Hi, the regional grid operator is tendering for 100 folding eight-rotor inspection drones a year, and I want us to bid. Its line crews drive out in vans, look at towers and insulators from close up, and sometimes carry an extra sensor. They fly in dry weather from dusty yards and rough verges. The tender scores spares and repairs, so one person should be able to swap a damaged arm or leg with hand tools.

It must carry 2.5 kg and hover with that for 0.44 hours at 1,360 W on 22.2 V packs. Ready to fly, without payload, it should weigh 10.5 kg. I want thrust of at least 1.8 times the loaded weight for gusts, and one dead motor mustn't bring it down. Open, it may span 2.4 m over the propellers. Folded by hand, it has to stand in a space 1.2 m square and 0.95 m high. It must survive touching down at 1.5 m/s. Their sensor boxes clamp to two round 12.7 mm rails, 60 mm between centres, and are up to 250 mm wide and 400 mm tall. The built-in camera must look from 40 degrees above the horizon to straight down, and people on the ground need a way to cut all drives by hand.

Build cost should stay under €7,000 without batteries and camera, because price carries half the tender's points. Remember what we are: a small machine shop with an assembly bench. We have no composites room, and there's money for three moulds, no more.

# The design

## What the flight loads come to

An aluminium frame brings the aircraft to about 12.0 kg with batteries, an estimate still to be weighed. With payload I therefore size for 14.5 kg, or 142 N.

- Hover: 142 / 8 = 17.8 N a rotor.
- Full thrust: 37 N a rotor, 296 N in all, 2.1 times the weight.
- One motor dead: with tilt and yaw balanced, the other seven share the weight as 4 x 25.1 + 20.8 + 2 x 10.4 = 142 N.
- Landing: I take 15 g at 1.5 m/s, which needs a spring travel of 1.5² / 147 = 15 mm. Each of two legs then gets 14.5 x 147 / 2 = 1,070 N.

## Rotors that fit both the sky and the van

The motors stand on an 800 mm radius, 612 mm apart. Propellers of 520 mm leave 92 mm between discs and span 2.12 m.

| Choice | Alternative | Why it loses |
|---|---|---|
| 520 mm propellers at 800 mm | 600 mm at 900 mm, the most that 2.4 m allows | folded and turned to fit best, it leaves only about 10 mm of the 1.2 m space, and the hinge moment grows by 19% |
| Arms fold sideways | arms fold down | motors end 40 mm above the floor, and landing shocks fall on the latch |
| S-bent arm | straight arm | a folded arm runs into its neighbour's root |
| Two thin plates, 42 mm apart | one plate twice as thick | 22.2 N m gives about 190 MPa in a lobe 34 mm wide, against 12 MPa |
| Aluminium frame | bought-in carbon | lighter, but it takes the frame out of our own shop; the price aim decides |

Eight discs have 1.70 m² of area. Ideal hover power is 142 x √(142 / (2 x 1.225 x 1.70)) = 830 W, so 1,360 W allows an overall efficiency of 61%. Two 16 Ah packs hold 710 Wh, and 0.44 hours at 1,360 W would use 84% of that.

With a propeller efficiency of 0.65, a rotor needs about 0.5 N m in hover and 1.0 N m at full thrust. The chosen 260 rpm/V motor gives 0.8 N m rated and 1.1 N m peak, so full thrust is for gusts only. It then draws about 28 A from a 40 A speed controller. In hover, with about 85% for motors and controllers, the packs must give 830 / 0.65 / 0.85 = 1,500 W, not 1,360 W. Then 0.44 hours takes 660 of their 710 Wh, or 93%, which leaves little reserve.

## An arm that folds over its neighbour

Each arm turns 110 degrees about an upright 6 mm pin, 266 mm from the centre. The tube rises 52 mm in an S and crosses the next arm's root about 14 mm above the upper plate. The arms are swung in by rounds, each part of the way.

Thrust puts 37 x 0.534 = 19.8 N m on the joint. The block's two cheeks, 37.5 mm apart between centres, take it as 530 N each, so the latch carries no thrust. At the rivet hole near its root, the 28.575 x 1.2 mm tube sees about 30 MPa before stress concentration.

The latch's nose has a 7 degree wedge on both faces, one for each end of the fold. It holds itself while friction exceeds tan 7° = 0.12. Its spring gives 28 N x 8 mm = 0.22 N m and takes up wear.

With that latch alone, an arm could fold in flight. So a knurled M3 x 16 screw with a nylon patch goes down through upper plate and block, under each latch's tail. The latch can then open by only 3 of its 15 degrees, and its nose keeps over 2 mm of hold. Eight turns up, the screw frees the latch for folding. That wears the patch, so a screw that turns without drag is replaced. The eight screws come in the box; as the model has to fold, it shows only their holes.

## Blades that straighten themselves

Each blade pivots on a shoulder screw between a yoke and a floating strap. Disc springs set the friction, and spin pulls the blades straight. At 4,500 rpm a 25 g blade pulls 0.025 x 0.115 x 471² = 640 N. That is 12 MPa in the root beside the hole. Lift bends the root harder: 18.5 N x 154 mm on a 16 x 4.5 mm section gives 53 MPa at the washer's edge. Centrifugal pull relieves that, but fatigue needs a test.

## Landing on two legs

Two T-shaped legs leave nose and tail open for camera and batteries. The lowest metal over the payload is 496 mm above the ground.

The legs lean 14.5 degrees and serve as springs. At the bracket's mouth, 1,070 N gives 144 N m, or about 290 MPa in a 28.575 x 0.9 mm tube. 6061 would yield there, so legs and skids are 7075. The bend lowers the hub by only 1,070 x sin² 14.5° x 538³ / (3 x 71,000 x 7,500) = 6.5 mm, and the skids add at most 4.75 mm before the tees touch hard ground. Hub and ground must give the rest of the 15 mm, or the shock rises above 15 g. Taller skid caps must give the skids more room to bend; their height has to be worked out and drop-tested.

A landing on one end of a skid twists the leg in its bracket. The skid yields at about 400 N there, which gives 400 x 0.291 x sin 14.5° = 29 N m. Friction alone can't be trusted with that, so a 3 mm cross pin holds the leg in its bracket, as another does in its tee. It presses on each wall of the tube with 29 / 0.0286 = 1,010 N, or about 380 MPa, which 7075 bears. Its holes lie at the sides, where a level landing's bending pulls least. A landing on one end pulls most there, with 400 x 0.291 x cos 14.5° = 113 N m at the bracket's mouth. But the pin sits only 12 mm from the end of the 39 mm that the bracket holds, where about 113 x 12 / 39 = 35 N m is left: 67 MPa before stress concentration.

The batteries lie under the hub, on two milled trusses hung from four posts close to the legs. On the deck they would leave a hand only 45 mm under the carrying handle. The trusses also carry the payload rails. At 15 g a 2.5 kg payload bends each rail with 184 N over a 100 mm span: 50 MPa.

## What our machines make, and three moulds

| Pieces | Material | Process and what it asks |
|---|---|---|
| Hub plates | 6061, 2.28 mm | laser; flat, with countersinks that leave a land |
| Deck, battery plate | phenolic laminate | routed in one set-up |
| Hinge blocks, sockets, cups, leg fittings, rail trusses | 6061 | milled; rounded inner corners |
| Latches, yokes, straps | 7075 | milled |
| Arm tubes | 6061 | bent at 90 mm radius in T4 temper, then aged |
| Legs, skids | 7075 tube | sawn to length |
| Motor bases, bells | 6061 | turned, then windows milled |
| Motor shafts, fold pins | 420 stainless | turned, hardened, ground |
| Blades, two hands | PA6-GF30 | injection-moulded, 800 of each a year |
| Skid caps | EPDM | moulded |
| Hub covers; terminal cover | ASA; ABS V0 | printed without supports |
| Distribution board | FR4 | six layers, heavy inner planes |

The two blades and the cap use up the three moulds, so the covers are printed. Sockets, cups and leg fittings share one tube diameter and one slit clamp.

Motor windings and magnets, speed controllers, batteries, radios, flight controller and gimbal camera are bought. The camera weighs 28 g; even 5 mm off its axis it needs 0.0014 N m, against the gimbal's 0.03.

## Leads through a moving joint

Each arm's supply pair and signal lead pass through the hinge. They roll over an acetal roller of 17.5 mm, so a 3.5 mm lead in its 4 mm braided sleeve bends at 10.75 mm radius, just over three diameters.

At full thrust the packs give about 220 A, 110 A each, through 125 A fuses. A red button beside the handle opens the main switch. With rotors turning, the pilot cuts the drives by radio. Others on the ground use a guarded hand-held transmitter, which comes in the box. Its 868 MHz receiver lies on the upper plate, over the power module, and opens the same switch. It does so only at a coded command, so a lost signal can't stop the rotors. Over 200 m the signal loses 77 dB, and 10 mW arrives as 10 - 77 = -67 dBm. The receiver needs -100 dBm, which leaves 33 dB for the hub's shadow. Range and safety from false stops are to be tested. Control runs on 2.4 GHz and video on 5.8 GHz, so one can't deafen the other.

The 75 g flight controller stands on four dampers of 0.6 N/mm: √(2,400 / 0.075) / 2π = 28 Hz, below the rotors' 52 to 75 Hz.

## Building and repairing it

1. Legs, posts, board and electronics go on the lower plate, then the hinge blocks with their latches and leads.
2. Covers and upper plate close the hub.
3. The leads are drawn through each finished arm, which is then pinned from above, and its speed controller is plugged in.
4. Deck, handle, camera, battery plate and propellers follow. The packs slide in from the tail.

To change an arm, open its motor cup, unplug the speed controller, take out one screw below the hinge and draw the fold pin up through the plate. The hub stays shut. A leg is clamped and pinned both in its bracket and in its tee, so it comes off alone; a skid is replaced with its tee.

## Check against the brief

| Target | Verdict |
|---|---|
| 10.5 kg without payload | missed: about 12.0 kg, the price of an aluminium frame |
| 2.5 kg on 12.7 mm rails at 60 mm | met: 50 MPa in the rails at 15 g, and by estimate under 100 MPa in the trusses, where 6061 yields at about 276 MPa |
| 0.44 h at 1,360 W, 22.2 V | missed by calculation: about 1,500 W, to be tested; at 10.5 kg plus payload it would be 1,500 x (13 / 14.5)^1.5 = 1,270 W |
| Thrust 1.8 times weight | to be tested: 2.1 calculated, at more than rated torque |
| One motor dead | to be tested: about 0.7 N m in the hardest-worked motors is within rating, control is unproven |
| 2.4 m open | met: 2.12 m |
| 1.2 m square, 0.95 m high | met: 1.08 m and 0.83 m |
| Landing at 1.5 m/s | missed: until taller skid caps give the skids more room, the shock may exceed 15 g, and the hub plates are estimated to reach their limit between 1.5 and 2 m/s |
| Box 250 x 400 mm | met: 496 mm high, 302 mm between the legs at that height |
| Camera 40° up to straight down | met: 45° up to 90° down |
| Drives cut by hand | met at rest; to be tested with the rotors turning: nobody can reach the button then, so the hand-held transmitter must cut them, with 33 dB in hand at 200 m by calculation |
| Arm or leg swapped with hand tools | met: an arm takes four cup screws, one hinge screw and the fold pin; a leg takes three clamp screws and two pins |
| Three moulds | met: two blades and a cap |
| €7,000 | not costed; aluminium stock, shared clamps and printed covers serve it, but parts and shop hours must be priced before we bid |

I see three more weak spots, and accept only the last. A skid end that catches while the aircraft drifts sideways can twist its leg with four times those 29 N m, more than the pins hold, and tip the aircraft: it needs upturned skid ends that slide over obstacles, or stronger pinned joints, and then tests must show how much drift it bears. Motors and cups are open for cooling, with only bearing shields and varnish against dirt, so this is no rain aircraft. Dusty yards are in the brief, though, and only 0.5 mm separates stator and magnets: a run in blown dust must show whether the air windows need mesh. Folding in rounds takes some practice.

The model that follows has neither the taller skid caps nor the cure for catching skids. These, the drift and dust tests and the tests of the stop transmitter hold up its release. Will you pay for bought-in carbon to bring the frame down to weight, or ask the grid operator to take 12.0 kg and 1,500 W?

design.py (build123d, millimetres) builds the pieces and their assembly, and ends with product, the parts list, where each made piece names the folder of its shop programs. Its other words: bodies: what moves as one, the first standing still; joins: how the copies of a body hold; joints: a tree, each at 0 in the pose drawn; after: joints that move first; holds_by: the pair that keeps a setting, or hand, or load; stops: copies that meet at the end of a range; springs: their two ends; cables: drawn only; order: each copy with the way it comes from, and how far; show: about six seconds of the product at work; set: formed after fitting; in_place: wound, tied or threaded where it sits; carries: the load of its use; yearly: how many are made in a year; spec: the ratings, loads, sizes and flows of such a product; drives: what moves each axis; tools: tool points with their payload; balances: it walks, flies, swims or balances. Part 1 of 4:

FILE: design.py
"""Folding eight-rotor inspection drone. The nose points to -Y; arm 1 lies at 22.5 degrees from +X, and the arms count anticlockwise."""

import math

from build123d import *


# ---- Layout
ARMS = 8
ARM_PITCH = 360 / ARMS
ARM_ANGLES = [ARM_PITCH * (k + 0.5) for k in range(ARMS)]
BAY_ANGLES = [ARM_PITCH * k for k in range(ARMS)]
NOSE_ANGLE = 270
RED_ARMS = (6, 7)  # the two beside the nose
ROTOR_R = 800
RISE = 52  # of the S-bend: a folded arm passes over its neighbour's root
YOKE_ANGLES = (119, 5, 31, 64, 115, 165, 25, 59)
BLADE_SWING = (12, -7, 3, -3, 0, -1, 1, 5)

# ---- Threads and clearance holes. Screws in metal go in with medium thread locker
PITCH = {2.5: 0.45, 3: 0.5, 4: 0.7, 8: 1.25}
CLEAR = {2.2: 2.5, 3: 3.4, 4: 4.5}
SINK_D = 6.72  # head of ISO 10642 M3
SUNK_CLEAR = 3.6  # under that head in the hub plates, where it leaves a land
COUNTERBORE = 6  # for the head of ISO 4762 M3
BLIND_THREAD = 6.5
LEAD_IN = 0.4
SLIP = 0.1  # a drilled hole round a bought pin or a stock bar

PLATE_T = 2.28
LOWER_Z = 583
GAP = 42
POST_THREAD = 7
FLOOR_Z = LOWER_Z + PLATE_T
ROOT_Z = FLOOR_Z + GAP / 2
UPPER_Z = FLOOR_Z + GAP
TOP_Z = UPPER_Z + PLATE_T
BAY_R = 165  # to the edge between two lobes
BAY_FILLET = 22
LOBE_R = 275
LOBE_W = 34
LOBE_CORNER = 2
WINDOW_R = 4  # corners of the windows of deck, battery plate and upper plate, but not of its edge windows
WINDOW_EDGE = 0.7  # chamfer round the windows of upper plate and deck
PLATE_EDGE = 0.3  # outline and other window edges of the two hub plates are broken so far, on both faces
CENTRE_HOLE = 36
SPACER_AT = (158, 40)  # in a bay: outward, to each side
SPACER_D = 6.35
POST_D = 6  # bought round spacers
COVER_SCREW_AT = (200, 11.5)  # on a lobe: outward, to each side
INNER_WINDOW = [(31, -6), (72, -23), (72, 23), (31, 6)]  # a key reaches the flight controller's screws through it
MIDDLE_WINDOW = [(82, -27), (111, -39), (125, -20), (125, 20), (111, 39), (82, 27)]
HANDLE_WINDOW = [(82, -27), (110, -39), (110, 39), (82, 27)]
BUTTON_WINDOW = [*MIDDLE_WINDOW[:3], (125, 9), (82, 9)]
HORN = [(138, 19), (125, 33), (142, 33), (150, 22)]  # each end of an edge window turns inward
HORN_R = 2
HORN_END = 14  # over the leg at +X and at the nose only the horns are open
NOSE_BRIDGE = [(194, 33), (217, 76), (227, 79), (200, 36)]  # half of the band that guards the camera's shelf
LEG_BAYS = (0, 180)
LEG_TAB = (17, 72)  # of the lower plate: reach, width
LOWER_WINDOW_R = 6
LOWER_SPOKE = 13
LOWER_WINDOW_START = 42
LOWER_WINDOW_ENDS = {0: 88, 90: 104, 180: 88, 270: 150}  # by bay
LOWER_CORNER_WINDOW = [(44, -12), (80, -26), (116, -31), (134, -47), (150, -52), (150, 52), (44, 12)]  # leaves a broad spoke for a battery post
LOBE_SLOT = (189, 42, 15)  # in the lower plate: middle, length, width
ANTENNA_ARMS = (5, 8)  # their lobes have no slot

# ---- Side covers. With its two screws out, a cover is drawn 10 mm outward by its nail notches, then swung out past the latch
COVER_WALL = 1.6
COVER_H = GAP - 0.2
COVER_END = 0.3  # its gap to a hinge block
COVER_WEB = 3  # from a fork or boss to the wall
COVER_FORK = (9.5, SPACER_D + 0.4, 3)  # on a spacer: outside, inside, length of its prongs
COVER_BOSS = (5.6, 1.7, 9)  # outside, pilot, its depth
SCOOP = (15, 0.8, 250)  # at each end: length, depth, radius
NAIL_NOTCH = (2, 13)  # in each scoop: depth, radius
SHELF = (28, 74, 4)  # of the nose cover: reach, width, thickness
SHELF_SCREWS = [(x, y) for x in (173, 187) for y in (-32, 32)]
SHELF_CABLE = (170, 11, 5)  # place, length, width: the gimbal's plug passes
SHELF_HOLE = (188, 21, 3)  # x, y, diameter

DECK_T = 2
DECK_R = 128  # across to a flat
DECK_CORNER = 8
DECK_POST_R = 131
DECK_POST_L = 25
DECK_Z = TOP_Z + DECK_POST_L
DECK_TOP = DECK_Z + DECK_T
DECK_HOLE = 34
DECK_BOLT_R = 25  # eight holes for equipment
DECK_SLOT = (118, 12, 6)  # middle, length, width
DECK_SIDE_WINDOWS = [[(31, -9), (64, -20), (64, 20), (31, 9)], [(75, -23), (108, -36), (108, 36), (75, 23)],
                     [(-8, 31), (8, 31), (21, 66), (-21, 66)], [(-27, 76), (27, 76), (36, 104), (28, 116), (-28, 116), (-36, 104)]]
DECK_CORNER_WINDOWS = [[(27, 18), (64, 32), (64, 66), (31, 66), (17, 29)], [(37, 76), (64, 76), (64, 104), (44, 95)], [(75, 35), (104, 54), (75, 89)]]
UPRIGHT_X = 118
UPRIGHT_T = 10
UPRIGHT_FOOT = (50, 4)
UPRIGHT_STEM = 16
UPRIGHT_SLOT = (49, 74, 7)  # middle, length, width
UPRIGHT_SCREW = 20
HANDLE_H = 108
HANDLE_SEAT = 7
HANDLE_L = 2 * (UPRIGHT_X - UPRIGHT_T / 2 + HANDLE_SEAT)

TUBE_D = 28.575
TUBE_WALL = 0.9
ARM_WALL = 1.2
GLUE_PLAY = 0.35  # in a bonded seat: drawn tube is up to 0.25 over its size
GLUED_BORE = TUBE_D + GLUE_PLAY
BEND_R = 90
BEND_ANGLE = 32
ARM_FIRST = 43  # straight at the root
ARM_SLOPE = (RISE - 2 * BEND_R * (1 - math.cos(math.radians(BEND_ANGLE)))) / math.sin(math.radians(BEND_ANGLE))
BEND_RUN = 2 * BEND_R * math.sin(math.radians(BEND_ANGLE)) + ARM_SLOPE * math.cos(math.radians(BEND_ANGLE))

# ---- The slit clamp that sockets, cups and leg brackets share
SLEEVE_D = 32.5
TUBE_PLAY = 0.15  # the mean diameter of drawn tube is within 0.13 of its size
SLEEVE_BORE = TUBE_D + TUBE_PLAY
LUG_REACH = 23.5
LUG_W = 12
LUG_SCREW = 19.5
LUG_SEAT = (COUNTERBORE, 5)  # spot face: diameter, distance from the slit's middle
SLIT_W = 1.2
SLIT_SAW = (40, 31)  # diameter, distance of its centre from the tube's
CROSS_PIN = (3, 32)
BIG_FILLET = 5
SMALL_FILLET = 3.3
FINE_FILLET = 2.5

# ---- Fold joint. Its origin is on the tube's axis at the lobe's tip
BLOCK_L = 58
BLOCK_RELIEF = 2  # its inner corners are cut back along the way that the side covers come off
CHEEK = 4.5
BLOCK_ROOM = GAP - 2 * CHEEK
BLOCK_SCREWS = [(-51.5, -12), (-51.5, 12)]
CHEEK_SCREW = (-9, 7)
PIVOT = (-9, -7)
PIVOT_D = 6
PIVOT_PLAY = 0.03
ROOM_BACK = (-48, 2)  # the shallow part of the room: from x, to y
ROOM_DEEP = (-31.5, 13.5)
BLOCK_CABLE_WAY = (-6.5, 16, 24)  # y, width, height
BLOCK_POCKET = (8.5, 10.5, 4.5)  # beside it, behind the latch: y, width, depth
BLOCK_DRAIN = (-30, -4.5, 26, 17)  # through both cheeks and the lower plate: x, y, length, width
PIVOT_CLEAR = 6.3  # in the upper plate, through which the pin goes in and out
PIVOT_MOUTH = PIVOT_CLEAR + 2 * PLATE_EDGE
PIVOT_L = GAP + PLATE_T
PIVOT_KEY = (3, 3.5, 33)  # hexagon socket: across flats, depth, depth of the hole under it
FOLD = 110

# The latch's nose rides on a sector of the arm socket, and drops in front of it when the arm is spread and behind it when folded.
# Both faces of the nose are arcs whose centres lie a little off the latch pin: self-locking wedges, which the spring drives home
LATCH_WINDOW = (-52, -9.5, 5)  # from x, to x, floor
LATCH_H = 22
LATCH_PLAY = 0.2
LATCH_PIVOT = (-37, 12)
LATCH_PIN = (4, 40)
LATCH_PIN_SEAT = LATCH_PIN[0] - 0.02
LATCH_PIN_HOLE = LATCH_PIN[0] + 0.03
LATCH_OPEN = 15
LATCH_TAKE_UP = 5  # it can sink so many degrees further, which takes up 0.2 of play and wear
LATCH_WEDGE = 7
HOOK_R = 19.4  # the face that holds the arm spread
HOOK_BACK_R = 25.4  # the face that holds it folded
HOOK = ((LATCH_PIVOT[0], LATCH_PIVOT[1] - HOOK_R * math.sin(math.radians(LATCH_WEDGE))), HOOK_R)
HOOK_BACK = ((LATCH_PIVOT[0], LATCH_PIVOT[1] + HOOK_BACK_R * math.sin(math.radians(LATCH_WEDGE))), HOOK_BACK_R)
HOOK_TIP = 7.5
LATCH_THROAT = (-30, 15.5)
LATCH_BOSS = LATCH_PIVOT[1] - LATCH_WINDOW[2]
LATCH_HEEL = (1.5, 5)  # its two stop faces, from the pin
LATCH_TOE = (-2.4, -1)
LATCH_TIP_R = 1.5
LATCH_BACK = [(-13.5, 18.5), (-16, 21), (-41.5, 21)]
LATCH_THUMB = [(-43.5, 37), (-47.5, 37)]
LATCH_TAIL = [(-47.5, 20), (-49.5, 17), (-49.5, 12)]
LATCH_EYE = (-27, 13, 10)  # x, length, height
LATCH_LOCK = (-46, 7.25)  # in flight a thumb screw M3 x 16 stands here under the latch's tail. It is loose, and isn't drawn
SPRING_X = -45
SPRING = (0.9, 6, 7, 17.5)  # wire, outside, coils, free length: 28 N as fitted, 9 to 13 N at the thumb
SPRING_SEATS = (3.5, 16.5)  # y in the block, y in the latch
SPRING_POCKETS = (6.4, 7)
KNUCKLE_R = SLEEVE_D / 2 + PIVOT[1]
SECTOR_R = 20
SECTOR_ROOT = 13.5  # its two end faces reach in to this radius
SECTOR_HOLE = (-22, -6.5, 8)  # x, y, diameter
SECTOR_STEP = (-16, LATCH_H + 1)  # behind this x it is only so high
NOTCH = [(0, 12.5), (-10, 12.5), (-10.5, 2)]  # from the stop face to the floor under the nose
KNUCKLE_END = -132  # the angle at which its round ends
STOP_RELIEF = (-1.9, 13.6)  # centre of the cutter's run-out at the root of the stop face
COLLAR = (5, 8, 37)  # from x, to x, height: it meets the cheeks when the arm is folded
SOCKET_L = 41
SOCKET_FLOOR = 4
SOCKET_LUG = 27
SOCKET_TAPER = (12, 30.6)  # length, diameter at the mouth
SOCKET_SCREWS = (18, 26)  # from the mouth
SOCKET_SLIT = 27
SOCKET_PAD = (19, 24)  # to x, height
SOCKET_GROOVE = (7, 3.4, 0.8)  # z, width, depth
RIVET_AT = (33, 15.6)  # x, its spot face
RIVET_SEAT = 6.6
RIVET = (3, 2.7, 6.3, 3.1)  # blind rivet: body, grip, head, hole
SOCKET_CABLE = (5.5, 12, -8)  # y, diameter, to x
GROMMET = (10, 12.3, 6, 14.6, 1)  # bore, outside, length, flange, its thickness
SOCKET_WAY = (-2, 0.8, 13)  # right through between the ears: to x, y where the roller's pocket begins, height
ROLLER_POCKET = 2  # to x
LEAD_D = 3.5  # 14 AWG silicone
LEAD_SLEEVE = 4  # braid over each supply lead, from its slack bow to past the grommet
ROLLER = (5 * LEAD_D, 12.4, 8.2)  # the leads roll over it as the arm folds, bent at three diameters; it turns on the bushes' ends: diameter, length, bore
BUSH = (8, 12, 12, 1)  # outside, length, flange, its thickness
BUSH_SEAT = (12.4, 0.8)

# ---- Motor cup. Its origin is where the rotor's axis meets the tube's
CUP_D = 64
CUP_NOSE = (42, 40)  # distance, width
CUP_BEVEL = 1.5  # along the upper edges of the nose
CUP_SIGHT = (-36, 4)  # hole in its top: x, diameter
CUP_WALL = 1.4
CUP_NOSE_WALL = 3
CUP_FLOOR = 2.2
CUP_MOUTH = 78
CUP_LUG = 21
CUP_SCREWS = (6, 15)  # from the mouth
CUP_PIN = 51
CUP_CABLE = 23
CUP_BOSS = (28, 6.2)  # radius of the outer two, diameter
CUP_NOSE_BOSS = (-37.5, 16.5)
CUP_SHAFT_HOLE = 12
CUP_VENT = (5.5, 9, 2.6, 65, -5)  # pitch, length, width, slant, z
CUP_COVER_T = 0.91
AIR_WINDOW = (18, 29, 8)  # in its floor: radii, spoke
MOTOR_BOLT_R = 15  # four M3
MOTOR_Z = ROOT_Z + RISE + SLEEVE_D / 2
ARM_START = LOBE_R + SOCKET_FLOOR
ARM_RUN = ROTOR_R - CUP_NOSE[0] - ARM_START
ARM_LAST = ARM_RUN - ARM_FIRST - BEND_RUN

# ---- Speed controller and its plugs. The arm's three leads end in slim plugs that pass the grommet one by one
ESC = (48, 30, 15.5)
ESC_STEP = (9, 4)  # x of the phase socket, height of the ledge under its plug
ESC_INLET = (7, -6)  # y of the supply's two sockets, z of these and of the throttle's
BULLETS = (4, 3.5)  # plus and minus: the plus plug can't enter the minus socket
BULLET = (7, 12, 1)  # length of the pin, of the sleeve, the sleeve's wall
THROTTLE_PLUG_W = 3.4  # JST GH, 2 ways
MR60 = (14, 20.5, 7.6, 6.5)  # length, width, height, pin pitch: it passes the air windows
MR60_PLUG_L = 10
PHASE_X = -21.5  # the phase leads come down here, and loop over the controller so that its cover can be lowered 40 mm
PHASE_Z = (-7, 8.5)  # of their plug, of their loop
LEAD_WAVE = (45, 8)  # the slack that this asks of the arm's leads lies in the tube: half a wave's length, its height

# ---- Motor 6008, 24 slots and 28 poles. Heights are from the underside of its base
BASE_T = 4
BASE_WINDOW = (AIR_WINDOW[0], 30.5, 5.5)  # radii, spoke
STATOR_D = 59
STATOR_BORE = 17
STATOR_Z = (6.5, 14.5)
STATOR_YOKE = 39
STATOR_SHOULDER = 21
SLOTS = 24
POLES = 28
TOOTH = (2, 6, 1)  # stem, shoe, shoe's depth
COIL = (20, 28, 4.8, 1.6)  # radii, width, overhang
BEARING = (6, 13, 5)  # 686
BEARING_RINGS = (8.2, 8.7)
JOURNAL = BEARING[0] - 0.008  # g5: the rotor slides through the inner rings by hand
BEARING_SEAT = BEARING[1] - 0.01  # N7
BEARING_TOP = 19.5
BASE_LIP = (11, 1)
DISTANCE_SLEEVE = (12.7, BEARING_TOP - 2 * BEARING[2])  # between the outer rings
SHAFT_WASHER = (8, 1.5)
SLEEVE_COLLAR = (10.6, 2, 2)  # diameter, width, z: it keeps the sleeve between the inner rings in line until the shaft is in
BELL_D = 66
RING_WALL = 1.3
RING_Z = (5, 15.5)
MAGNET = (1.7, 5.4)  # thickness, width
BELL_SPIGOT = (60.6, 1.5)  # bore, length
BELL_RIM = (31.5, 17, 18.5)  # radius where the cone starts, top of the rim, foot of the cone
BELL_UNDER = BEARING_TOP + SHAFT_WASHER[1]
BELL_INSIDE = (22, 16.5)  # radius of the flat underside, z where its cone ends
BELL_TOP = 29
BELL_HUB = 23
BELL_SPOKES = 6
BELL_WINDOW = (12.5, 29.5, 4.5)  # radii, spoke
BELL_ARCH = 5  # each window ends in an arch at the hub
SHAFT_END = -3.6
SHAFT_HEAD = (9, 1.5)
SHAFT_PRESS = 0.02
SHAFT_EDGE = 0.3
SHAFT_RELIEF = (5.4, 0.9)  # under the head: diameter, width
GLUE_GAP = 0.02  # a side, under stator and magnet ring
CLIP = (5, 11, 0.7)  # DIN 6799 5
CLIP_GROOVE = 0.75
CLIP_Z = -SHAFT_WASHER[1] - 0.1  # its upper face: the rotor has that end play

BLADE_PIVOT = 22
BLADE_ROOT = (8, 4.5, 10)  # radius, thickness, flat length
BLADE_PIN = (4, 14, 7, 3, 7)  # shoulder, its length, head, its height, thread length
BLADE_HOLE = 4.2
BLADE_WASHER = (4.3, 12, 1)
BLADE_SPRING = (4.2, 8, 0.2, 0.26)  # DIN 2093 C 8, 0.45 high when free, two in series: bore, outside, thickness, height as fitted
# The aerofoil from trailing edge to nose: part of the way, and how much of the greatest thickness it has gained there
AEROFOIL = ((0, 0), (0.2, 0.33), (0.45, 0.74), (0.72, 1), (0.9, 0.91), (1, 0.7))
# x, trailing y, leading y, trailing z, leading z, thickness, trailing edge, camber, length of the round nose
BLADE_NECK = [(BLADE_ROOT[2], -BLADE_ROOT[0], BLADE_ROOT[0], 0, 0, BLADE_ROOT[1], BLADE_ROOT[1], 0, 0), (18, -12, 11, -2, 0.5, 4.4, 2.8, 0.4, 1.6),
              (27, -20, 14.5, -6.5, 1.5, 4.2, 1.3, 1.2, 2.4), (36, -28, 17, -12, 2, 4, 0.5, 2, 2.6)]
BLADE_SPAN = [BLADE_NECK[-1], (86, -25.5, 18, -9.5, 2, 3.5, 0.5, 2, 2.4), (136, -20.5, 16, -6, 1.5, 2.9, 0.5, 1.6, 2),
              (186, -14.5, 13, -3.2, 1.2, 2.2, 0.5, 1.1, 1.5), (240, -8.5, 9.5, -1.3, 1, 1.5, 0.5, 0.6, 1)]
BLADE_TIP = (238, 20)  # x at the trailing edge, sweep
YOKE_END = 9
YOKE_MIDDLE = 9.5
YOKE_WAIST = (7, 6)  # half width, radius
YOKE_FOOT = 3
YOKE_EAR = 2.7
YOKE_SLOT_X = 13
# The strap floats on the two shoulder screws, so that the disc springs press straight on washers and blades: 39 N, 0.07 N m of friction.
# Each lock nut is run up until its springs are flat, and backed off a quarter turn. The shoulder ends 0.6 short of the nut
STRAP_Z = YOKE_FOOT + YOKE_EAR + BLADE_ROOT[1] + 2 * BLADE_WASHER[2]
YOKE_DRAW = 0.6  # the gap under the strap's middle, which takes up the tolerance and wear of that stack
YOKE_H = STRAP_Z - YOKE_DRAW
YOKE_BOSS = (12, 2.2, 1.5)  # on the strap: diameter, height, chamfer
STRAP_H = YOKE_EAR + YOKE_BOSS[1]
YOKE_PIVOT_D = 4.03
YOKE_PILOT = (SHAFT_HEAD[0] + SLIP, 9)  # on the shaft's head: diameter, depth
YOKE_SCREW = 7.5
YOKE_SCREW_SEAT = 10
BLADE_Z = BELL_TOP + STRAP_Z - BLADE_WASHER[2] - BLADE_ROOT[1] / 2
SPRING_Z = BELL_TOP + STRAP_Z + STRAP_H + BLADE_SPRING[3]  # where the two disc springs meet, rim to rim
SLOT_CORNER = (BLADE_PIVOT - YOKE_SLOT_X, YOKE_WAIST[0])
BLADE_FOLD = 180 - math.degrees(math.atan2(SLOT_CORNER[1], SLOT_CORNER[0]) + math.asin(BLADE_ROOT[0] / math.hypot(*SLOT_CORNER)))

LEG_LEAN = 14.5
SKID_X = 290
SKID_D = 19.05
SKID_L = 602
CAP = (27, 32, 36, 4)  # body, ridge, length, end wall
CAP_RIDGE = (10, 18)  # from the closed end
CAP_MOUTH = 21  # it tapers to this diameter
CAP_DISH = (19, 1.5)  # in its end: diameter, depth
CAP_SQUEEZE = 0.55
SKID_Z = CAP[1] / 2
LEG_RUN = (LOWER_Z - SKID_Z) / math.cos(math.radians(LEG_LEAN))
LEG_X = SKID_X - LEG_RUN * math.sin(math.radians(LEG_LEAN))
LEG_L = 565
TEE_FLOOR = 12
TEE_TOP = 40
TEE_SHOULDER = 13
TEE_SLEEVE = (22.5, 2 * LUG_REACH)
TEE_BODY = 35  # along the skid
TEE_SOCKET_D = 32
TEE_BORE = SKID_D + GLUE_PLAY
TEE_PIN = 28
TEE_SCREW = 6  # from the mouth. The leg is clamped and pinned, so that it and the skid are replaced singly
BRACKET_FLOOR = LEG_RUN - TEE_FLOOR - LEG_L
BRACKET_FLANGE = (1, 46, 57, 10)  # middle, length, width, depth
BRACKET_WAIST = (30, 9)  # y and radius of its scallops
BRACKET_L = 48
BRACKET_HOLE = 24
BRACKET_PIN = 21  # below the plate, along Y: its holes lie where a level landing's bending pulls least
BRACKET_SCREWS = [(x, y) for x in (-15, 14) for y in (-23, 23)]
LEG_BLOCK = (-19.5, 19.5, 56, 4)  # over the bracket, between the plates: from x, to x, width, thickness of its base
LEG_BLOCK_WEB = (15, 6)  # y, thickness
LEG_BLOCK_EYE = 25
LEG_BLOCK_WINDOW = (31, 18)
LEG_BLOCK_SCREWS = [(x, side * LEG_BLOCK_WEB[0]) for x in (-11.5, 14.5) for side in (-1, 1)]

# ---- Mast, antennas and camera
MAST_AT = (-146, 23)
MAST_D = 4
MAST_L = 166
MAST_FOOT = (20, 3, 13, 33, 18)  # flange, its height, body, height, depth of the mast
MAST_SEAT = (26, 2, 9, 14, 10)
PUCK = (72, 16, 52)  # diameter, height, lid
PUCK_LAMP = (4, -7, 3)  # x, y, diameter
MAST_Z = TOP_Z + MAST_FOOT[3] - MAST_FOOT[4]
PUCK_Z = MAST_Z + MAST_L + MAST_SEAT[3] - MAST_SEAT[4]
ANTENNA_AT = (162, -75)
ANTENNA = (13, 22, 14, 160)  # ferrule, its length, rod, its length
COAX_THREAD = (6.35, 0.706, 11)  # SMA: 1/4-36 UNS
COAX_HOLE = 6.5
CAMERA_AT = (0, -180, 545)
CAMERA = (28, -28, 14)  # barrel: diameter, from x, to x
CAMERA_LENS = (-10, 13)
CAMERA_UP = 35
GIMBAL_TOP = UPPER_Z - SHELF[2] - CAMERA_AT[2]
GIMBAL_MOUNT = (72, 22, 4)
GIMBAL_PLATE = ((0, -4, 53), (54, 34, 3))  # place, size
GIMBAL_NECK = ((6, 0, 18), (40, 20, 35))
GIMBAL_DAMPER = (20, 6, 8)  # x, y, diameter
GIMBAL_SCREWS = [(x * side, y) for x, y in ((22, -16), (12, -9)) for side in (-1, 1)]
GIMBAL_SCREW_HEAD = (3.5, 1)
TILT_MOTOR = (30, 12, 8, 6)  # diameter, length, shaft, its length
CAMERA_LAMP = (-22, 6)  # x, diameter
LINK_AT = (0, -131)
LINK = (44, 12, 7)
LINK_PORT = 9  # x of the gimbal's socket
STOP_RECEIVER_AT = (0, 131)
STOP_RECEIVER = (36, 12, 7)
BUTTON_AT = (86.5, -56.5)  # in the middle of a corner window of the deck; its head stands 4 mm above the deck
BUTTON_D = 12
BUTTON_HOLE = 12.2
BUTTON = [(4.5, -18), (4.5, -10), (6, -10), (6, 0), (7.5, 0), (7.5, 3), (6, 3), (6, 17), (4.5, 17), (4.5, 21), (8, 21), (8, 30), (6.5, 31.5)]  # radius, z

# ---- Inside the hub and under it
BOARD_R = 70  # across to a flat
BOARD_T = 2.4
BOARD_HOLES = [(x, y) for x in (-26, 26) for y in (-26, 26)]
BOARD_HOLE_D = 3.2
BOARD_POST_L = 8
BOARD_POST = (3, 5.5)  # thread, across flats
BOARD_KEEP_OUT = 7.6  # no copper round a post
BOARD_Z = FLOOR_Z + BOARD_POST_L
BOARD_TOP = BOARD_Z + BOARD_T
XT60_AT = (73, -6)  # its mouth, toward each arm
XT60 = (17, 15.6, 8.2, 7.2)  # length, width, height, pin pitch
XT60_PINS = (15.4, 2.7)  # behind its mouth, their holes
XT60_PLUG_L = 16
PLUG_GRIP = 0.04  # by which a plug is wider than its socket
SIGNAL_AT = (71, 8)
SIGNAL = (11, 7.4, 6)  # JST XH socket
SIGNAL_PLUG_L = 4
TERMINAL_AT = (13.5, 42)
TERMINAL = (13, 13.5, 8, 10)  # side, height, thread, its depth
TERMINAL_PINS = (2.54, 5, 1.5, 3.5, 1.13)  # pitch, rows, their holes, length, side: their corners bite into the plated holes
LUG = (8.4, 16, 2.4, 31, 10.6, 8.2, 15)  # hole, palm, its thickness, to the mouth, barrel, its bore, its length
LUG_WASHER = (8.8, 14.8, 2)  # DIN 127 B, pressed flat
LUG_Z = BOARD_TOP + TERMINAL[1]
MAIN_D = 11.5  # 35 mm2 silicone lead
MAIN_Z = LUG_Z + LUG[4] / 2
HOOD = (48, 32, 80, 1.2)  # the terminal cover: width, from y, to y, wall. It ends past the lugs, on the leads' insulation
HOOD_H = UPPER_Z - BOARD_TOP - 0.5
HOOD_STEP = (49, 9)  # behind this y its walls end so far above the board, over the arms' sockets; the rib between the poles goes right down
HOOD_NOTCH = (11, 2.5, 3.5)  # for the surge diode: width, depth, height above the board
HOOD_SCREWS = [(side * 24.5, 77) for side in (-1, 1)]
CONTROL_AT = (0, -46)
CONTROL = (20.8, 4.3, 4.1)  # JST GH socket, 14 ways
CONTROL_PLUG = (18.4, 2.7, 3)  # length, width, height over the socket
AUX_ARMS = (7, 6, 8)  # beside their sockets lie the fused outlets of camera link, payload and radio, which no throttle plug fits
AUX_AT = (73, -22)
XT30 = (14, 10.2, 5.2, 5)  # length, width, height, pin pitch
XT30_PINS = (14, 1.9)  # behind its mouth, their holes
XT30_PLUG_L = 9
LEAD_SLACK = [(119, -18), (155, 16.5), (191, -6.5)]  # a bow of 27 mm in an arm's leads, of which the fold takes about 20
DAMPER = (15, 10, 0.8, 4.2)  # belly, height between the plates, wall, radius of the bulge
DAMPER_NECK = (7, 2, 4)  # diameter, length, bore: it buttons into a plate of that hole and thickness
DAMPER_COLLAR = (9, 1)
DAMPER_HEAD = (8.6, 1.5)
DAMPER_AT = (38, 21)
DAMPER_BRACKET = (2, DAMPER_NECK[1], 8)  # z of its plate, thickness, height of its bosses: the screws' heads on them stop the controller in a hard landing
DAMPER_WING = [(28, 16), (22, 22.5), (22, 30), (31, 30), (44, 27), (44, 15), (33, 15)]  # half of that plate
DAMPER_Z = BOARD_TOP + DAMPER_BRACKET[0] + DAMPER_BRACKET[1]
PILOT_Z = DAMPER_Z + DAMPER[1]
PILOT = (60, 42, 14)
PILOT_FLANGE = (88, 54, DAMPER_NECK[1])
PORT_Z = PILOT_Z + 9
PORTS = [(-30, 10, 180), (-30, -10, 180), (30, -10, 0), (30, 10, 0), (20, -21, 270)]  # puck, receiver, radio, power module, camera link
CONTROL_PORT = (0, -21, 270)  # 14 ways, like the board's
PORT_PLUG = (9, 4, 4, 3)  # JST GH, 6 ways: width, height, depth inside, length outside
POWER_AT = (0, 128)
POWER = (66, 38, 8)  # its foot
POWER_CASE = (44, 36)  # length, height
POWER_SCREWS = [(x, y) for x in (-27.5, 27.5) for y in (-13, 13)]
STOP_PORT_Z = 31
PACK_PLUG = (14, 32, 16, 11.5)  # width, length, pin pitch, distance from the middle
PACK_PLUG_L = (16, 26)  # in its socket, outside. The sockets lie inside the power module, out of the packs' way
RADIO_X = 106
RADIO = (28, 46, 12)
VIDEO_PORT = (-7, -12)  # on top of the radio
PACK = (76, 190, 49)
PACK_X = 40.5
# A pack's leads hang in a slack bow, so that its plug is drawn 25 mm down with bends of three diameters
PACK_LEAD = (6.5, 71, 7)  # 8 AWG silicone: diameter, x where the pair leaves the pack's end, pitch
PACK_LEAD_BOW = (23, 20)  # radius, height of its centre over the pack's underside
PACK_POST_AT = (110, 50)  # close to the leg blocks, which take their load
PACK_POST_L = 60  # leaves a pack room to swell by an eighth
TRAY_Z = LOWER_Z - PACK_POST_L
PAD = (70, 20, 1.5)
PAD_Y = PACK_POST_AT[1]
PACK_Z = TRAY_Z + PAD[2]
PACK_STOP = (38, 55, 70, 15)  # width of its foot, y where that ends, width and height of the face that the packs meet
PACK_STOP_T = 1.52
PACK_STOP_SCREWS = [(side * 9, -62) for side in (-1, 1)]
TRAY = (176, 138, 6)  # length, width, corners. It only spaces the packs: they stand right over the two rail hangers
TRAY_T = 3
TRAY_EAR = 12  # width of the four that reach the posts
TRAY_WINDOW = (56, 76)
STRAP_SLOTS = [(0, 29, 7), (-79.5, 27, 5), (79.5, 27, 5)]  # x, length, width
STRAP = (20, 1.2, 28)  # width, thickness, y
RAIL_D = 12.7
RAIL_BORE = RAIL_D + 0.25
RAIL_L = 140
RAIL_AT = (30, PACK_POST_AT[1], 13)  # x, y of the hangers, drop
RAIL_PLUG = (10, 8, 2)  # shank, its length, height of the head
RAIL_PLUG_RIBS = (11.5, 1, 3)  # diameter, width, pitch
PAYLOAD_PLUG_AT = (-107, -97, 530)
PAYLOAD_PLUG_WAY = (1, 0, -1)
HANGER = (10.5, 6)  # each is a truss from post to post, which carries packs and payload: depth under the rails, thickness
HANGER_END = (12, 5)  # length, height
HANGER_KNEE = 36
HANGER_WINDOW = (41, 18.5)  # between the rails; it leaves chords of 2.5
HANGER_BAY = [(39.5, -7), (103, 10.5), (39.5, 10.5)]  # the window outside each rail
RAIL_Z = TRAY_Z - TRAY_T - RAIL_AT[2]

UP = (Align.CENTER, Align.CENTER, Align.MIN)
DOWN = (Align.CENTER, Align.CENTER, Align.MAX)


def turned(angle, x, y):
    """The point (x, y) turned about the origin."""
    c, s = math.cos(math.radians(angle)), math.sin(math.radians(angle))
    return x * c - y * s, x * s + y * c


def fourfold(x, y):
    return [(x, y), (-x, y), (-x, -y), (x, -y)]


def mirrored(points):
    """The other half of an outline that is symmetric about X."""
    return [(x, -y) for x, y in reversed(points)]


def on_lobes(points):
    return [turned(a, x, y) for a in ARM_ANGLES for x, y in points]


SPACERS = [turned(a, SPACER_AT[0], side * SPACER_AT[1]) for a in BAY_ANGLES for side in (-1, 1)]
BLOCK_HOLES = on_lobes([(LOBE_R + x, y) for x, y in BLOCK_SCREWS])
CHEEK_HOLES = on_lobes([(LOBE_R + CHEEK_SCREW[0], CHEEK_SCREW[1])])
PIVOT_HOLES = on_lobes([(LOBE_R + PIVOT[0], PIVOT[1])])
LOCK_HOLES = on_lobes([(LOBE_R + LATCH_LOCK[0], LATCH_LOCK[1])])
SUNK_HOLES = BLOCK_HOLES + SPACERS + CHEEK_HOLES
COVER_HOLES = on_lobes([(COVER_SCREW_AT[0], side * COVER_SCREW_AT[1]) for side in (-1, 1)])
DECK_POSTS = on_lobes([(DECK_POST_R, 0)])
HANDLE_POSTS = fourfold(UPRIGHT_X, UPRIGHT_SCREW)
PACK_POSTS = fourfold(*PACK_POST_AT)
HANGERS = fourfold(*RAIL_AT[:2])
DAMPERS = fourfold(*DAMPER_AT)
LEG_HOLES = [turned(a, LEG_X + x, y) for a in LEG_BAYS for x, y in BRACKET_SCREWS]
WEB_HOLES = [turned(a, LEG_X + x, y) for a in LEG_BAYS for x, y in LEG_BLOCK_SCREWS]
POWER_HOLES = [(POWER_AT[0] + x, POWER_AT[1] + y) for x, y in POWER_SCREWS]
ANTENNAS = [(side * ANTENNA_AT[0], ANTENNA_AT[1]) for side in (-1, 1)]
CUP_BOSSES = [(x, side * y) for x, y in (turned(45, CUP_BOSS[0], 0), CUP_NOSE_BOSS) for side in (-1, 1)]
MOTOR_BOLTS = fourfold(*turned(45, MOTOR_BOLT_R, 0))
YOKE_PINS, YOKE_SCREWS = ([(-x, 0), (x, 0)] for x in (BLADE_PIVOT, YOKE_SCREW))
SOCKET_CLAMP = Plane((SOCKET_L, 0, 0), x_dir=(0, 0, -1), z_dir=(-1, 0, 0))  # at the mouth: Z into the sleeve, X toward the lug
CUP_CLAMP = Plane((-CUP_MOUTH, 0, 0), x_dir=(0, 0, -1), z_dir=(1, 0, 0))
BRACKET_CLAMP = Plane.XY.offset(-BRACKET_L)
TEE_CLAMP = Plane((0, 0, TEE_TOP), x_dir=(0, 1, 0), z_dir=(0, 0, -1))
BRACKET_TOP = Plane.XY.rotated((0, LEG_LEAN, 0))
PHASE_MOUTH = Pos(ESC_STEP[0], 0, PHASE_Z[0] - MR60[2] / 2)  # in the cup
ESC_MOUTHS = [Pos(-ESC[0] / 2, lane * ESC_INLET[0], ESC_INLET[1]) * Rot(0, 0, 180) for lane in (1, -1, 0)]  # plus, minus, throttle
STOP_MOUTH = Pos(POWER_CASE[0] / 2, 0, STOP_PORT_Z)  # on the power module
VIDEO_MOUTH = Pos(*VIDEO_PORT, RADIO[2]) * Rot(0, -90, 0)  # on the radio
GIMBAL_MOUTH = Pos(LINK_PORT, -LINK[1] / 2, LINK[2] / 2) * Rot(0, 0, 270)  # on the camera link


# ---- Features that several pieces share

def rounded_polygon(points, radius):
    with BuildSketch() as shape:
        with BuildLine():
            Polyline(*points, close=True)
        make_face()
        fillet(shape.vertices(), radius)
    face = shape.sketch.face()
    return face if face.normal_at().Z > 0 else -face


def near(items, *points):
    """The vertex or edge that is nearest to each point."""
    return [items.sort_by_distance(p)[0] for p in points]


def window_rims(plate):
    return [edge for rim in plate.faces().sort_by(Axis.Z)[-1].inner_wires() for edge in rim.edges()]


def broken_edges(plate):
    """All edges of its underside, and the outline of its upper face."""
    faces = plate.faces().sort_by(Axis.Z)
    return faces[0].edges() + faces[-1].outer_wire().edges()


def spoked_windows(inner, outer, spoke, count, first, arch=FINE_FILLET):
    """The windows of a wheel whose first spoke lies at that angle. arch: the radius of their inner corners."""
    with BuildSketch() as windows:
        Circle(outer)
        Circle(inner, mode=Mode.SUBTRACT)
        with PolarLocations(outer, count, first):
            Rectangle(2 * outer, spoke, mode=Mode.SUBTRACT)
        fillet(windows.vertices().filter_by(lambda v: math.hypot(v.X, v.Y) > (inner + outer) / 2), FINE_FILLET)
        fillet(windows.vertices().filter_by(lambda v: math.hypot(v.X, v.Y) < inner + 0.01), arch)
    return windows.sketch


def turned_profile(points):
    """Revolves the closed outline (radius, z) about Z."""
    with BuildSketch(Plane.XZ) as profile:
        with BuildLine():
            Polyline(*points, close=True)
        make_face()
    revolve(profile.sketch.faces(), Axis.Z)


def drill(places, d, depth):
    """Holes that go down from each place."""
    with Locations(*places):
        Cylinder(d / 2, depth, align=DOWN, mode=Mode.SUBTRACT)


def tap(places, d, depth):
    """Blind threads, with the tap drill two pitches deeper."""
    drill(places, d, depth)
    drill(places, d - PITCH[d], depth + 2 * PITCH[d])


def sink(places, d, mouth):
    """A 90 degree countersink or lead-in on a hole of diameter d."""
    with Locations(*places):
        Cone(d / 2 - 0.1, mouth / 2, (mouth - d) / 2 + 0.1, align=DOWN, mode=Mode.SUBTRACT)


def above(z, points):
    return [Pos(x, y, z) for x, y in points]


def below(z, points):
    return [Pos(x, y, z) * Rot(180, 0, 0) for x, y in points]


def clamp_section(d=SLEEVE_D, blend=BIG_FILLET):
    with BuildSketch() as section:
        Circle(d / 2, align=None)
        with Locations((LUG_REACH / 2, 0)):
            Rectangle(LUG_REACH, LUG_W)
        fillet(near(section.vertices(), (d / 2, LUG_W / 2), (d / 2, -LUG_W / 2)), blend)
    return section.sketch


def clamp_screws(mouth, distances):
    return [Location(mouth) * Pos(LUG_SCREW, LUG_SEAT[1], s) * Rot(-90, 0, 0) for s in distances]


def cut_clamp(mouth, depth, distances, slit):
    """The tube's bore with its lead-in, the sawn slit, and the screws across it: clear on one side, M3 on the other."""
    entry = Location(mouth) * Rot(180, 0, 0)
    drill([entry], SLEEVE_BORE, depth)
    sink([entry], SLEEVE_BORE, SLEEVE_BORE + 2 * LEAD_IN)
    with BuildSketch(Plane(Location(mouth) * Rot(90, 0, 0))) as cut:
        SlotCenterPoint((SLIT_SAW[1], 0), (SLIT_SAW[1], slit), SLIT_SAW[0])
    extrude(cut.sketch, SLIT_W / 2, both=True, mode=Mode.SUBTRACT)
    seats = clamp_screws(mouth, distances)
    drill(seats, CLEAR[3], LUG_SEAT[1])
    drill(seats, 3, 2 * LUG_W)
    drill([s * Rot(180, 0, 0) for s in seats], LUG_SEAT[0], LUG_W)


def hub_outline():
    with BuildSketch() as outline:
        RegularPolygon(BAY_R, ARMS, major_radius=False, rotation=ARM_PITCH / 2)
        with PolarLocations(LOBE_R / 2, ARMS, ARM_ANGLES[0]):
            Rectangle(LOBE_R, LOBE_W)
        fillet(outline.vertices().filter_by(lambda v: math.hypot(v.X, v.Y) < LOBE_R), BAY_FILLET)
        fillet(outline.vertices().filter_by(lambda v: math.hypot(v.X, v.Y) > LOBE_R), LOBE_CORNER)
        Circle(CENTRE_HOLE / 2, mode=Mode.SUBTRACT)
    return outline.sketch


# ---- Hub

def horn_window(end):
    """One horn of an edge window, closed at that y."""
    return [*HORN, (HORN[-1][0], end), (HORN[0][0], end)]


def make_upper_plate():
    horns = [horn_window(HORN_END), mirrored(horn_window(HORN_END))]
    middle = {0: HANDLE_WINDOW, 180: HANDLE_WINDOW, 315: BUTTON_WINDOW}
    edge = {0: horns, 180: [horn_window(0)], NOSE_ANGLE: horns}  # the puck's lead comes down beside the mast
    with BuildPart() as plate:
        with BuildSketch():
            add(hub_outline())
            add(rounded_polygon(NOSE_BRIDGE + mirrored(NOSE_BRIDGE), HORN_R), rotation=NOSE_ANGLE)
            for a in BAY_ANGLES:
                for window in (INNER_WINDOW, middle.get(a, MIDDLE_WINDOW)):
                    add(rounded_polygon(window, WINDOW_R), rotation=a, mode=Mode.SUBTRACT)
                for window in edge.get(a, [HORN + mirrored(HORN)]):
                    add(rounded_polygon(window, HORN_R), rotation=a, mode=Mode.SUBTRACT)
        extrude(amount=PLATE_T)
        chamfer(window_rims(plate.part), WINDOW_EDGE)
        chamfer(broken_edges(plate.part), PLATE_EDGE)
        drill(above(PLATE_T, DECK_POSTS + HANDLE_POSTS + [MAST_AT] + LOCK_HOLES), CLEAR[3], PLATE_T)
        drill(above(PLATE_T, SUNK_HOLES + WEB_HOLES), SUNK_CLEAR, PLATE_T)
        sink(above(PLATE_T, SUNK_HOLES + WEB_HOLES), SUNK_CLEAR, SINK_D)
        drill(above(PLATE_T, PIVOT_HOLES), PIVOT_CLEAR, PLATE_T)
        sink(above(PLATE_T, PIVOT_HOLES), PIVOT_CLEAR, PIVOT_MOUTH)
        drill(above(PLATE_T, COVER_HOLES + HOOD_SCREWS), CLEAR[2.2], PLATE_T)
        drill(above(PLATE_T, [BUTTON_AT]), BUTTON_HOLE, PLATE_T)
    return plate.part


def lower_window(end):
    """A window between two spokes of the lower plate."""
    half = math.radians(ARM_PITCH / 2)
    side = [(x, x * math.tan(half) - LOWER_SPOKE / 2 / math.cos(half)) for x in (LOWER_WINDOW_START, end)]
    return side + mirrored(side)


def make_lower_plate():
    windows = {a: lower_window(end) for a, end in LOWER_WINDOW_ENDS.items()}
    windows |= {a + side * ARM_PITCH: window for a in LEG_BAYS for side, window in ((1, LOWER_CORNER_WINDOW), (-1, mirrored(LOWER_CORNER_WINDOW)))}
    with BuildPart() as plate:
        with BuildSketch():
            add(hub_outline())
            with Locations((-BAY_R, 0), (BAY_R, 0)):
                RectangleRounded(2 * LEG_TAB[0], LEG_TAB[1], LOWER_WINDOW_R)
            for a, window in windows.items():
                add(rounded_polygon(window, LOWER_WINDOW_R), rotation=a, mode=Mode.SUBTRACT)
            with Locations(*[(side * PACK_PLUG[3], POWER_AT[1]) for side in (-1, 1)]):
                RectangleRounded(PACK_PLUG[0] + 3, PACK_PLUG[1] + 3, FINE_FILLET, mode=Mode.SUBTRACT)
            for n, a in enumerate(ARM_ANGLES, 1):
                with Locations(Rot(0, 0, a) * Pos(LOBE_R + BLOCK_DRAIN[0], BLOCK_DRAIN[1])):
                    RectangleRounded(*BLOCK_DRAIN[2:], BIG_FILLET, mode=Mode.SUBTRACT)
                if n not in ANTENNA_ARMS:
                    with Locations(Rot(0, 0, a) * Pos(LOBE_SLOT[0], 0)):
                        SlotOverall(*LOBE_SLOT[1:], mode=Mode.SUBTRACT)
        extrude(amount=PLATE_T)
        chamfer(broken_edges(plate.part) + window_rims(plate.part), PLATE_EDGE)
        drill(above(PLATE_T, BOARD_HOLES + PACK_POSTS + POWER_HOLES), CLEAR[3], PLATE_T)
        drill(above(PLATE_T, SUNK_HOLES + PIVOT_HOLES), SUNK_CLEAR, PLATE_T)
        sink(below(0, SUNK_HOLES + PIVOT_HOLES), SUNK_CLEAR, SINK_D)
        drill(above(PLATE_T, LEG_HOLES), CLEAR[4], PLATE_T)
        drill(above(PLATE_T, ANTENNAS), COAX_HOLE, PLATE_T)
    return plate.part


def make_deck():
    with BuildPart() as deck:
        with BuildSketch() as outline:
            RegularPolygon(DECK_R, ARMS, major_radius=False, rotation=ARM_PITCH / 2)
            fillet(outline.vertices(), DECK_CORNER)
            Circle(DECK_HOLE / 2, mode=Mode.SUBTRACT)
            for a in (0, 180):
                for window in DECK_SIDE_WINDOWS + DECK_CORNER_WINDOWS + [[(-x, y) for x, y in w] for w in DECK_CORNER_WINDOWS]:
                    add(rounded_polygon(window, WINDOW_R), rotation=a, mode=Mode.SUBTRACT)
            with PolarLocations(DECK_SLOT[0], ARMS, ARM_ANGLES[0]):
                SlotOverall(*DECK_SLOT[1:], mode=Mode.SUBTRACT)
        extrude(amount=DECK_T)
        chamfer(window_rims(deck.part), WINDOW_EDGE)
        drill(above(DECK_T, DECK_POSTS + HANDLE_POSTS + [turned(a, DECK_BOLT_R, 0) for a in BAY_ANGLES]), CLEAR[3], DECK_T)
    return deck.part


def make_battery_plate():
    with BuildPart() as plate:
        with BuildSketch() as outline:
            RectangleRounded(*TRAY)
            with Locations((0, PACK_POST_AT[1]), (0, -PACK_POST_AT[1])):
                SlotCenterToCenter(2 * PACK_POST_AT[0], TRAY_EAR)
            fillet(near(outline.vertices(), *[at for side in (-1, 1) for at in fourfold(TRAY[0] / 2, PACK_POST_AT[1] + side * TRAY_EAR / 2)]), WINDOW_R)
            for x, length, width in STRAP_SLOTS:
                with Locations((x, STRAP[2]), (x, -STRAP[2])):
                    SlotOverall(length, width, rotation=90, mode=Mode.SUBTRACT)
            with Locations((PACK_X, 0), (-PACK_X, 0)):
                RectangleRounded(*TRAY_WINDOW, WINDOW_R, mode=Mode.SUBTRACT)
        extrude(amount=TRAY_T)
        drill(above(TRAY_T, PACK_POSTS + HANGERS + PACK_STOP_SCREWS), CLEAR[3], TRAY_T)
        sink(above(TRAY_T, HANGERS + PACK_STOP_SCREWS), CLEAR[3], SINK_D)
    return plate.part

def make_battery_stop():
    """Its foot lies under the battery plate, and its face stands up in front of both packs."""
    (foot, end, width, height), t, front = PACK_STOP, PACK_STOP_T, -PACK[1] / 2
    seat = t + TRAY_T + PAD[2]
    with BuildPart() as stop:
        with BuildSketch(Plane.YZ) as section:
            Polygon((-end, 0), (-end, t), (front, t), (front, seat), (front - t, seat), (front - t, 0), align=None)
            fillet(near(section.vertices(), (front, t)), t)
            fillet(near(section.vertices(), (front - t, 0)), 2 * t)
        extrude(amount=foot / 2, both=True)
        with BuildSketch(Plane.XZ.offset(-front)):
            with Locations((0, seat + height / 2)):
                RectangleRounded(width, height, FINE_FILLET)
        extrude(amount=t)
        drill(above(t, PACK_STOP_SCREWS), CLEAR[3], t)
    return stop.part


def bay_edge(inset):
    """The hub's edge from one hinge block to the next, so far inside the plates' outline."""
    half, side = ARM_PITCH / 2, LOBE_W / 2 - inset
    corner = (BAY_R - inset - side * math.sin(math.radians(half))) / math.cos(math.radians(half))
    end = LOBE_R - BLOCK_L - COVER_END
    return [turned(-half, end, side), turned(-half, corner, side), turned(half, corner, -side), turned(half, end, -side)]


def make_side_cover():
    outer, inner, (fork, mouth, prong) = bay_edge(0), bay_edge(COVER_WALL), COVER_FORK
    lobes = [(Rot(0, 0, side * ARM_PITCH / 2), -side) for side in (-1, 1)]
    with BuildPart() as cover:
        with BuildSketch() as wall:
            with BuildLine():
                Polyline(*outer, *inner[::-1], close=True)
            make_face()
            fillet(near(wall.vertices(), *outer[1:3]), BAY_FILLET)
            fillet(near(wall.vertices(), *inner[1:3]), BAY_FILLET + COVER_WALL)
            for lobe, side in lobes:
                with Locations((SPACER_AT[0], side * SPACER_AT[1])):
                    Circle(fork / 2)
                    Rectangle(prong, fork, align=(Align.MAX, Align.CENTER))
                    with Locations((fork / 2, 0)):
                        Rectangle(COVER_WEB, COVER_WEB)
                    Circle(mouth / 2, mode=Mode.SUBTRACT)
                    Rectangle(fork, mouth, align=(Align.MAX, Align.CENTER), mode=Mode.SUBTRACT)
                with Locations(lobe * Pos(COVER_SCREW_AT[0], side * COVER_SCREW_AT[1])):
                    Circle(COVER_BOSS[0] / 2)
                    with Locations((0, side * COVER_BOSS[0] / 2)):
                        Rectangle(COVER_WEB, COVER_WEB)
        extrude(amount=COVER_H, dir=(0, 0, -1))
        for lobe, side in lobes:
            drill([lobe * Pos(COVER_SCREW_AT[0], side * COVER_SCREW_AT[1])], *COVER_BOSS[1:])
            slant = -side * math.degrees(math.atan2(SCOOP[1], SCOOP[0]))
            with Locations(lobe * Pos(LOBE_R - BLOCK_L, side * (LOBE_W / 2 - SCOOP[1]), -COVER_H / 2) * Rot(0, 0, slant) * Pos(0, side * SCOOP[2])):
                Cylinder(SCOOP[2], 2.2 * SCOOP[0], rotation=(0, 90, 0), mode=Mode.SUBTRACT)
            with Locations(lobe * Pos(LOBE_R - BLOCK_L - COVER_END - NAIL_NOTCH[0] + NAIL_NOTCH[1], side * LOBE_W / 2, -COVER_H / 2)):
                Cylinder(NAIL_NOTCH[1], 4 * COVER_WALL, rotation=(90, 0, 0), mode=Mode.SUBTRACT)
    return cover.part


def make_nose_cover():
    """A side cover with the shelf that the camera hangs from."""
    with BuildPart() as cover:
        add(make_side_cover())
        with BuildSketch():
            with Locations((BAY_R + SHELF[0] / 2 - 0.5, 0)):
                RectangleRounded(SHELF[0] + 1, SHELF[1], 1)
            with Locations((SHELF_CABLE[0], 0)):
                RectangleRounded(SHELF_CABLE[2], SHELF_CABLE[1], 1, mode=Mode.SUBTRACT)
        extrude(amount=-SHELF[2])
        drill(above(0, SHELF_SCREWS), CLEAR[3], SHELF[2])
        drill([(*SHELF_HOLE[:2], 0)], SHELF_HOLE[2], SHELF[2])
    return cover.part


def make_hub_spacer():
    with BuildPart() as post:
        Cylinder(SPACER_D / 2, GAP, align=UP)
        chamfer(post.edges().filter_by(GeomType.CIRCLE), LEAD_IN)
        tap(above(GAP, [(0, 0)]) + below(0, [(0, 0)]), 3, POST_THREAD)
    return post.part


def make_fold_pin():
    """Goes in through the upper plate and ends flush with it; a screw holds it down on the lower plate."""
    flats, depth, pilot = PIVOT_KEY
    with BuildPart() as pin:
        Cylinder((PIVOT_D - PIVOT_PLAY) / 2, PIVOT_L, align=UP)
        chamfer(pin.edges().filter_by(GeomType.CIRCLE), LEAD_IN)
        tap(below(0, [(0, 0)]), 3, POST_THREAD)
        drill([(0, 0, PIVOT_L)], flats + SLIP, pilot)
        with BuildSketch(Plane.XY.offset(PIVOT_L)):
            RegularPolygon(flats / 2, 6, major_radius=False)
        extrude(amount=-depth, mode=Mode.SUBTRACT)
    return pin.part


def make_handle_upright():
    """Lies flat: its foot is on Y = 0, and the handle's seat opens to +Z."""
    with BuildPart() as upright:
        with BuildSketch() as outline:
            Rectangle(*UPRIGHT_FOOT, align=(Align.CENTER, Align.MIN))
            Rectangle(UPRIGHT_STEM, HANDLE_H, align=(Align.CENTER, Align.MIN))
            with Locations((0, HANDLE_H)):
                Circle(SLEEVE_D / 2)
            fillet(outline.vertices().filter_by(lambda v: abs(abs(v.X) - UPRIGHT_STEM / 2) < 0.01 and v.Y > 1), SMALL_FILLET)
            with Locations((0, UPRIGHT_SLOT[0])):
                SlotOverall(*UPRIGHT_SLOT[1:], rotation=90, mode=Mode.SUBTRACT)
        extrude(amount=UPRIGHT_T)
        drill([(0, HANDLE_H, UPRIGHT_T)], GLUED_BORE, HANDLE_SEAT)
        sink([(0, HANDLE_H, UPRIGHT_T)], GLUED_BORE, GLUED_BORE + 2 * LEAD_IN)
        drill([Pos(side * UPRIGHT_SCREW, 0, UPRIGHT_T / 2) * Rot(90, 0, 0) for side in (-1, 1)], CLEAR[3], UPRIGHT_FOOT[1])
    return upright.part


def straight_tube(d, length):
    with BuildPart() as tube:
        Cylinder(d / 2, length, align=UP)
        Cylinder(d / 2 - TUBE_WALL, length, align=UP, mode=Mode.SUBTRACT)
    return tube.part


def make_handle_tube():
    return straight_tube(TUBE_D, HANDLE_L)


def make_rail():
    return straight_tube(RAIL_D, RAIL_L)


def make_rail_plug():
    with BuildPart() as plug:
        Cylinder(RAIL_D / 2, RAIL_PLUG[2], align=UP)
        fillet(plug.edges().sort_by(Axis.Z)[-1], RAIL_PLUG[2] / 2)
        Cylinder(RAIL_PLUG[0] / 2, RAIL_PLUG[1], align=DOWN)
        with Locations(*[(0, 0, -k * RAIL_PLUG_RIBS[2]) for k in (1, 2)]):
            Cylinder(RAIL_PLUG_RIBS[0] / 2, RAIL_PLUG_RIBS[1])
    return plug.part


def make_rail_hanger():
    """Lies flat, with the rails on its X axis; +Y is up."""
    (depth, t), (rail, _, top), post, (end, end_h) = HANGER, RAIL_AT, PACK_POST_AT[0], HANGER_END
    half = [(HANGER_KNEE, -depth), (post - end / 2, top - end_h), (post + end / 2, top - end_h), (post + end / 2, top)]
    rails = [(-rail, 0), (rail, 0)]
    with BuildPart() as hanger:
        with BuildSketch() as outline:
            Polygon(*half, *[(-x, y) for x, y in reversed(half)], align=None)
            fillet(near(outline.vertices(), half[1], (end / 2 - post, top - end_h)), BIG_FILLET)
            with Locations((0, (top - depth) / 2)):
                RectangleRounded(*HANGER_WINDOW, FINE_FILLET, mode=Mode.SUBTRACT)
            for side in (-1, 1):
                add(rounded_polygon([(side * x, y) for x, y in HANGER_BAY], FINE_FILLET), mode=Mode.SUBTRACT)
        extrude(amount=t)
        drill(above(t, rails), RAIL_BORE, t)
        sink(above(t, rails), RAIL_BORE, RAIL_BORE + 2 * LEAD_IN)
        drill([Pos(side * rail, top, t / 2) * Rot(-90, 0, 0) for side in (-1, 1)], 3, top + depth)
        drill([Pos(side * post, top, t / 2) * Rot(-90, 0, 0) for side in (-1, 1)], CLEAR[3], end_h)
    return hanger.part


def mast_socket(flange, flange_h, body, height, depth):
    with BuildPart() as socket:
        turned_profile([(0, 0), (flange / 2, 0), (flange / 2, flange_h), (body / 2, flange_h), (body / 2, height - 1), (body / 2 - 1, height), (0, height)])
        drill([(0, 0, height)], MAST_D + SLIP, depth)
    return socket.part


def make_mast_foot():
    with BuildPart() as foot:
        add(mast_socket(*MAST_FOOT))
        tap(below(0, [(0, 0)]), 3, POST_THREAD)
    return foot.part


def make_mast_seat():
    return mast_socket(*MAST_SEAT)


def make_mast():
    with BuildPart() as mast:
        Cylinder(MAST_D / 2, MAST_L, align=UP)
    return mast.part


def terminal_pins():
    pitch, rows = TERMINAL_PINS[:2]
    return GridLocations(pitch, pitch, rows, rows)


def make_distribution_board():
    with BuildPart() as board:
        with BuildSketch():
            RegularPolygon(BOARD_R, ARMS, major_radius=False)
            with Locations(*BOARD_HOLES):
                Circle(BOARD_HOLE_D / 2, mode=Mode.SUBTRACT)
            with Locations(*on_lobes([(XT60_AT[0] - XT60_PINS[0], XT60_AT[1] + side * XT60[3] / 2) for side in (-1, 1)])):
                Circle(XT60_PINS[1] / 2, mode=Mode.SUBTRACT)
            with Locations(*[(side * TERMINAL_AT[0], TERMINAL_AT[1]) for side in (-1, 1)]), terminal_pins():
                Circle(TERMINAL_PINS[2] / 2, mode=Mode.SUBTRACT)
            with Locations(*[turned(ARM_ANGLES[n - 1], AUX_AT[0] - XT30_PINS[0], AUX_AT[1] + side * XT30[3] / 2) for n in AUX_ARMS for side in (-1, 1)]):
                Circle(XT30_PINS[1] / 2, mode=Mode.SUBTRACT)
        extrude(amount=BOARD_T)
    return board.part


def make_terminal_cover():
    """Hangs from the upper plate, at Z = 0, and shuts each pole of the main supply into a cell of its own."""
    width, front, back, wall = HOOD
    board, middle, slot = BOARD_TOP - UPPER_Z, (front + back) / 2, MAIN_D + 1
    cell = (width - 3 * wall) / 2
    with BuildPart() as cover:
        with BuildSketch():
            with Locations((0, middle)):
                RectangleRounded(width, back - front, wall)
        extrude(amount=-HOOD_H)
        with Locations(*[(side * (cell + wall) / 2, middle, -wall) for side in (-1, 1)]):
            Box(cell, back - front - 2 * wall, HOOD_H, align=DOWN, mode=Mode.SUBTRACT)
        with Locations(*[(side * (width + wall) / 2, HOOD_STEP[0], board + HOOD_STEP[1]) for side in (-1, 1)]):
            Box(width, back, HOOD_H, align=(Align.CENTER, Align.MIN, Align.MAX), mode=Mode.SUBTRACT)
        with Locations((0, front, board)):
            Box(HOOD_NOTCH[0], 2 * HOOD_NOTCH[1], HOOD_NOTCH[2], align=UP, mode=Mode.SUBTRACT)
        with BuildSketch(Plane.XZ.offset(-back)):
            with Locations(*[(side * TERMINAL_AT[0], -HOOD_H) for side in (-1, 1)]):
                SlotCenterToCenter(2 * (MAIN_Z - UPPER_Z + HOOD_H), slot, rotation=90)
        extrude(amount=2 * wall, mode=Mode.SUBTRACT)
        with Locations(*HOOD_SCREWS):
            Cylinder(COVER_BOSS[0] / 2, COVER_BOSS[2] + wall, align=DOWN)
        drill(above(0, HOOD_SCREWS), *COVER_BOSS[1:])
    return cover.part
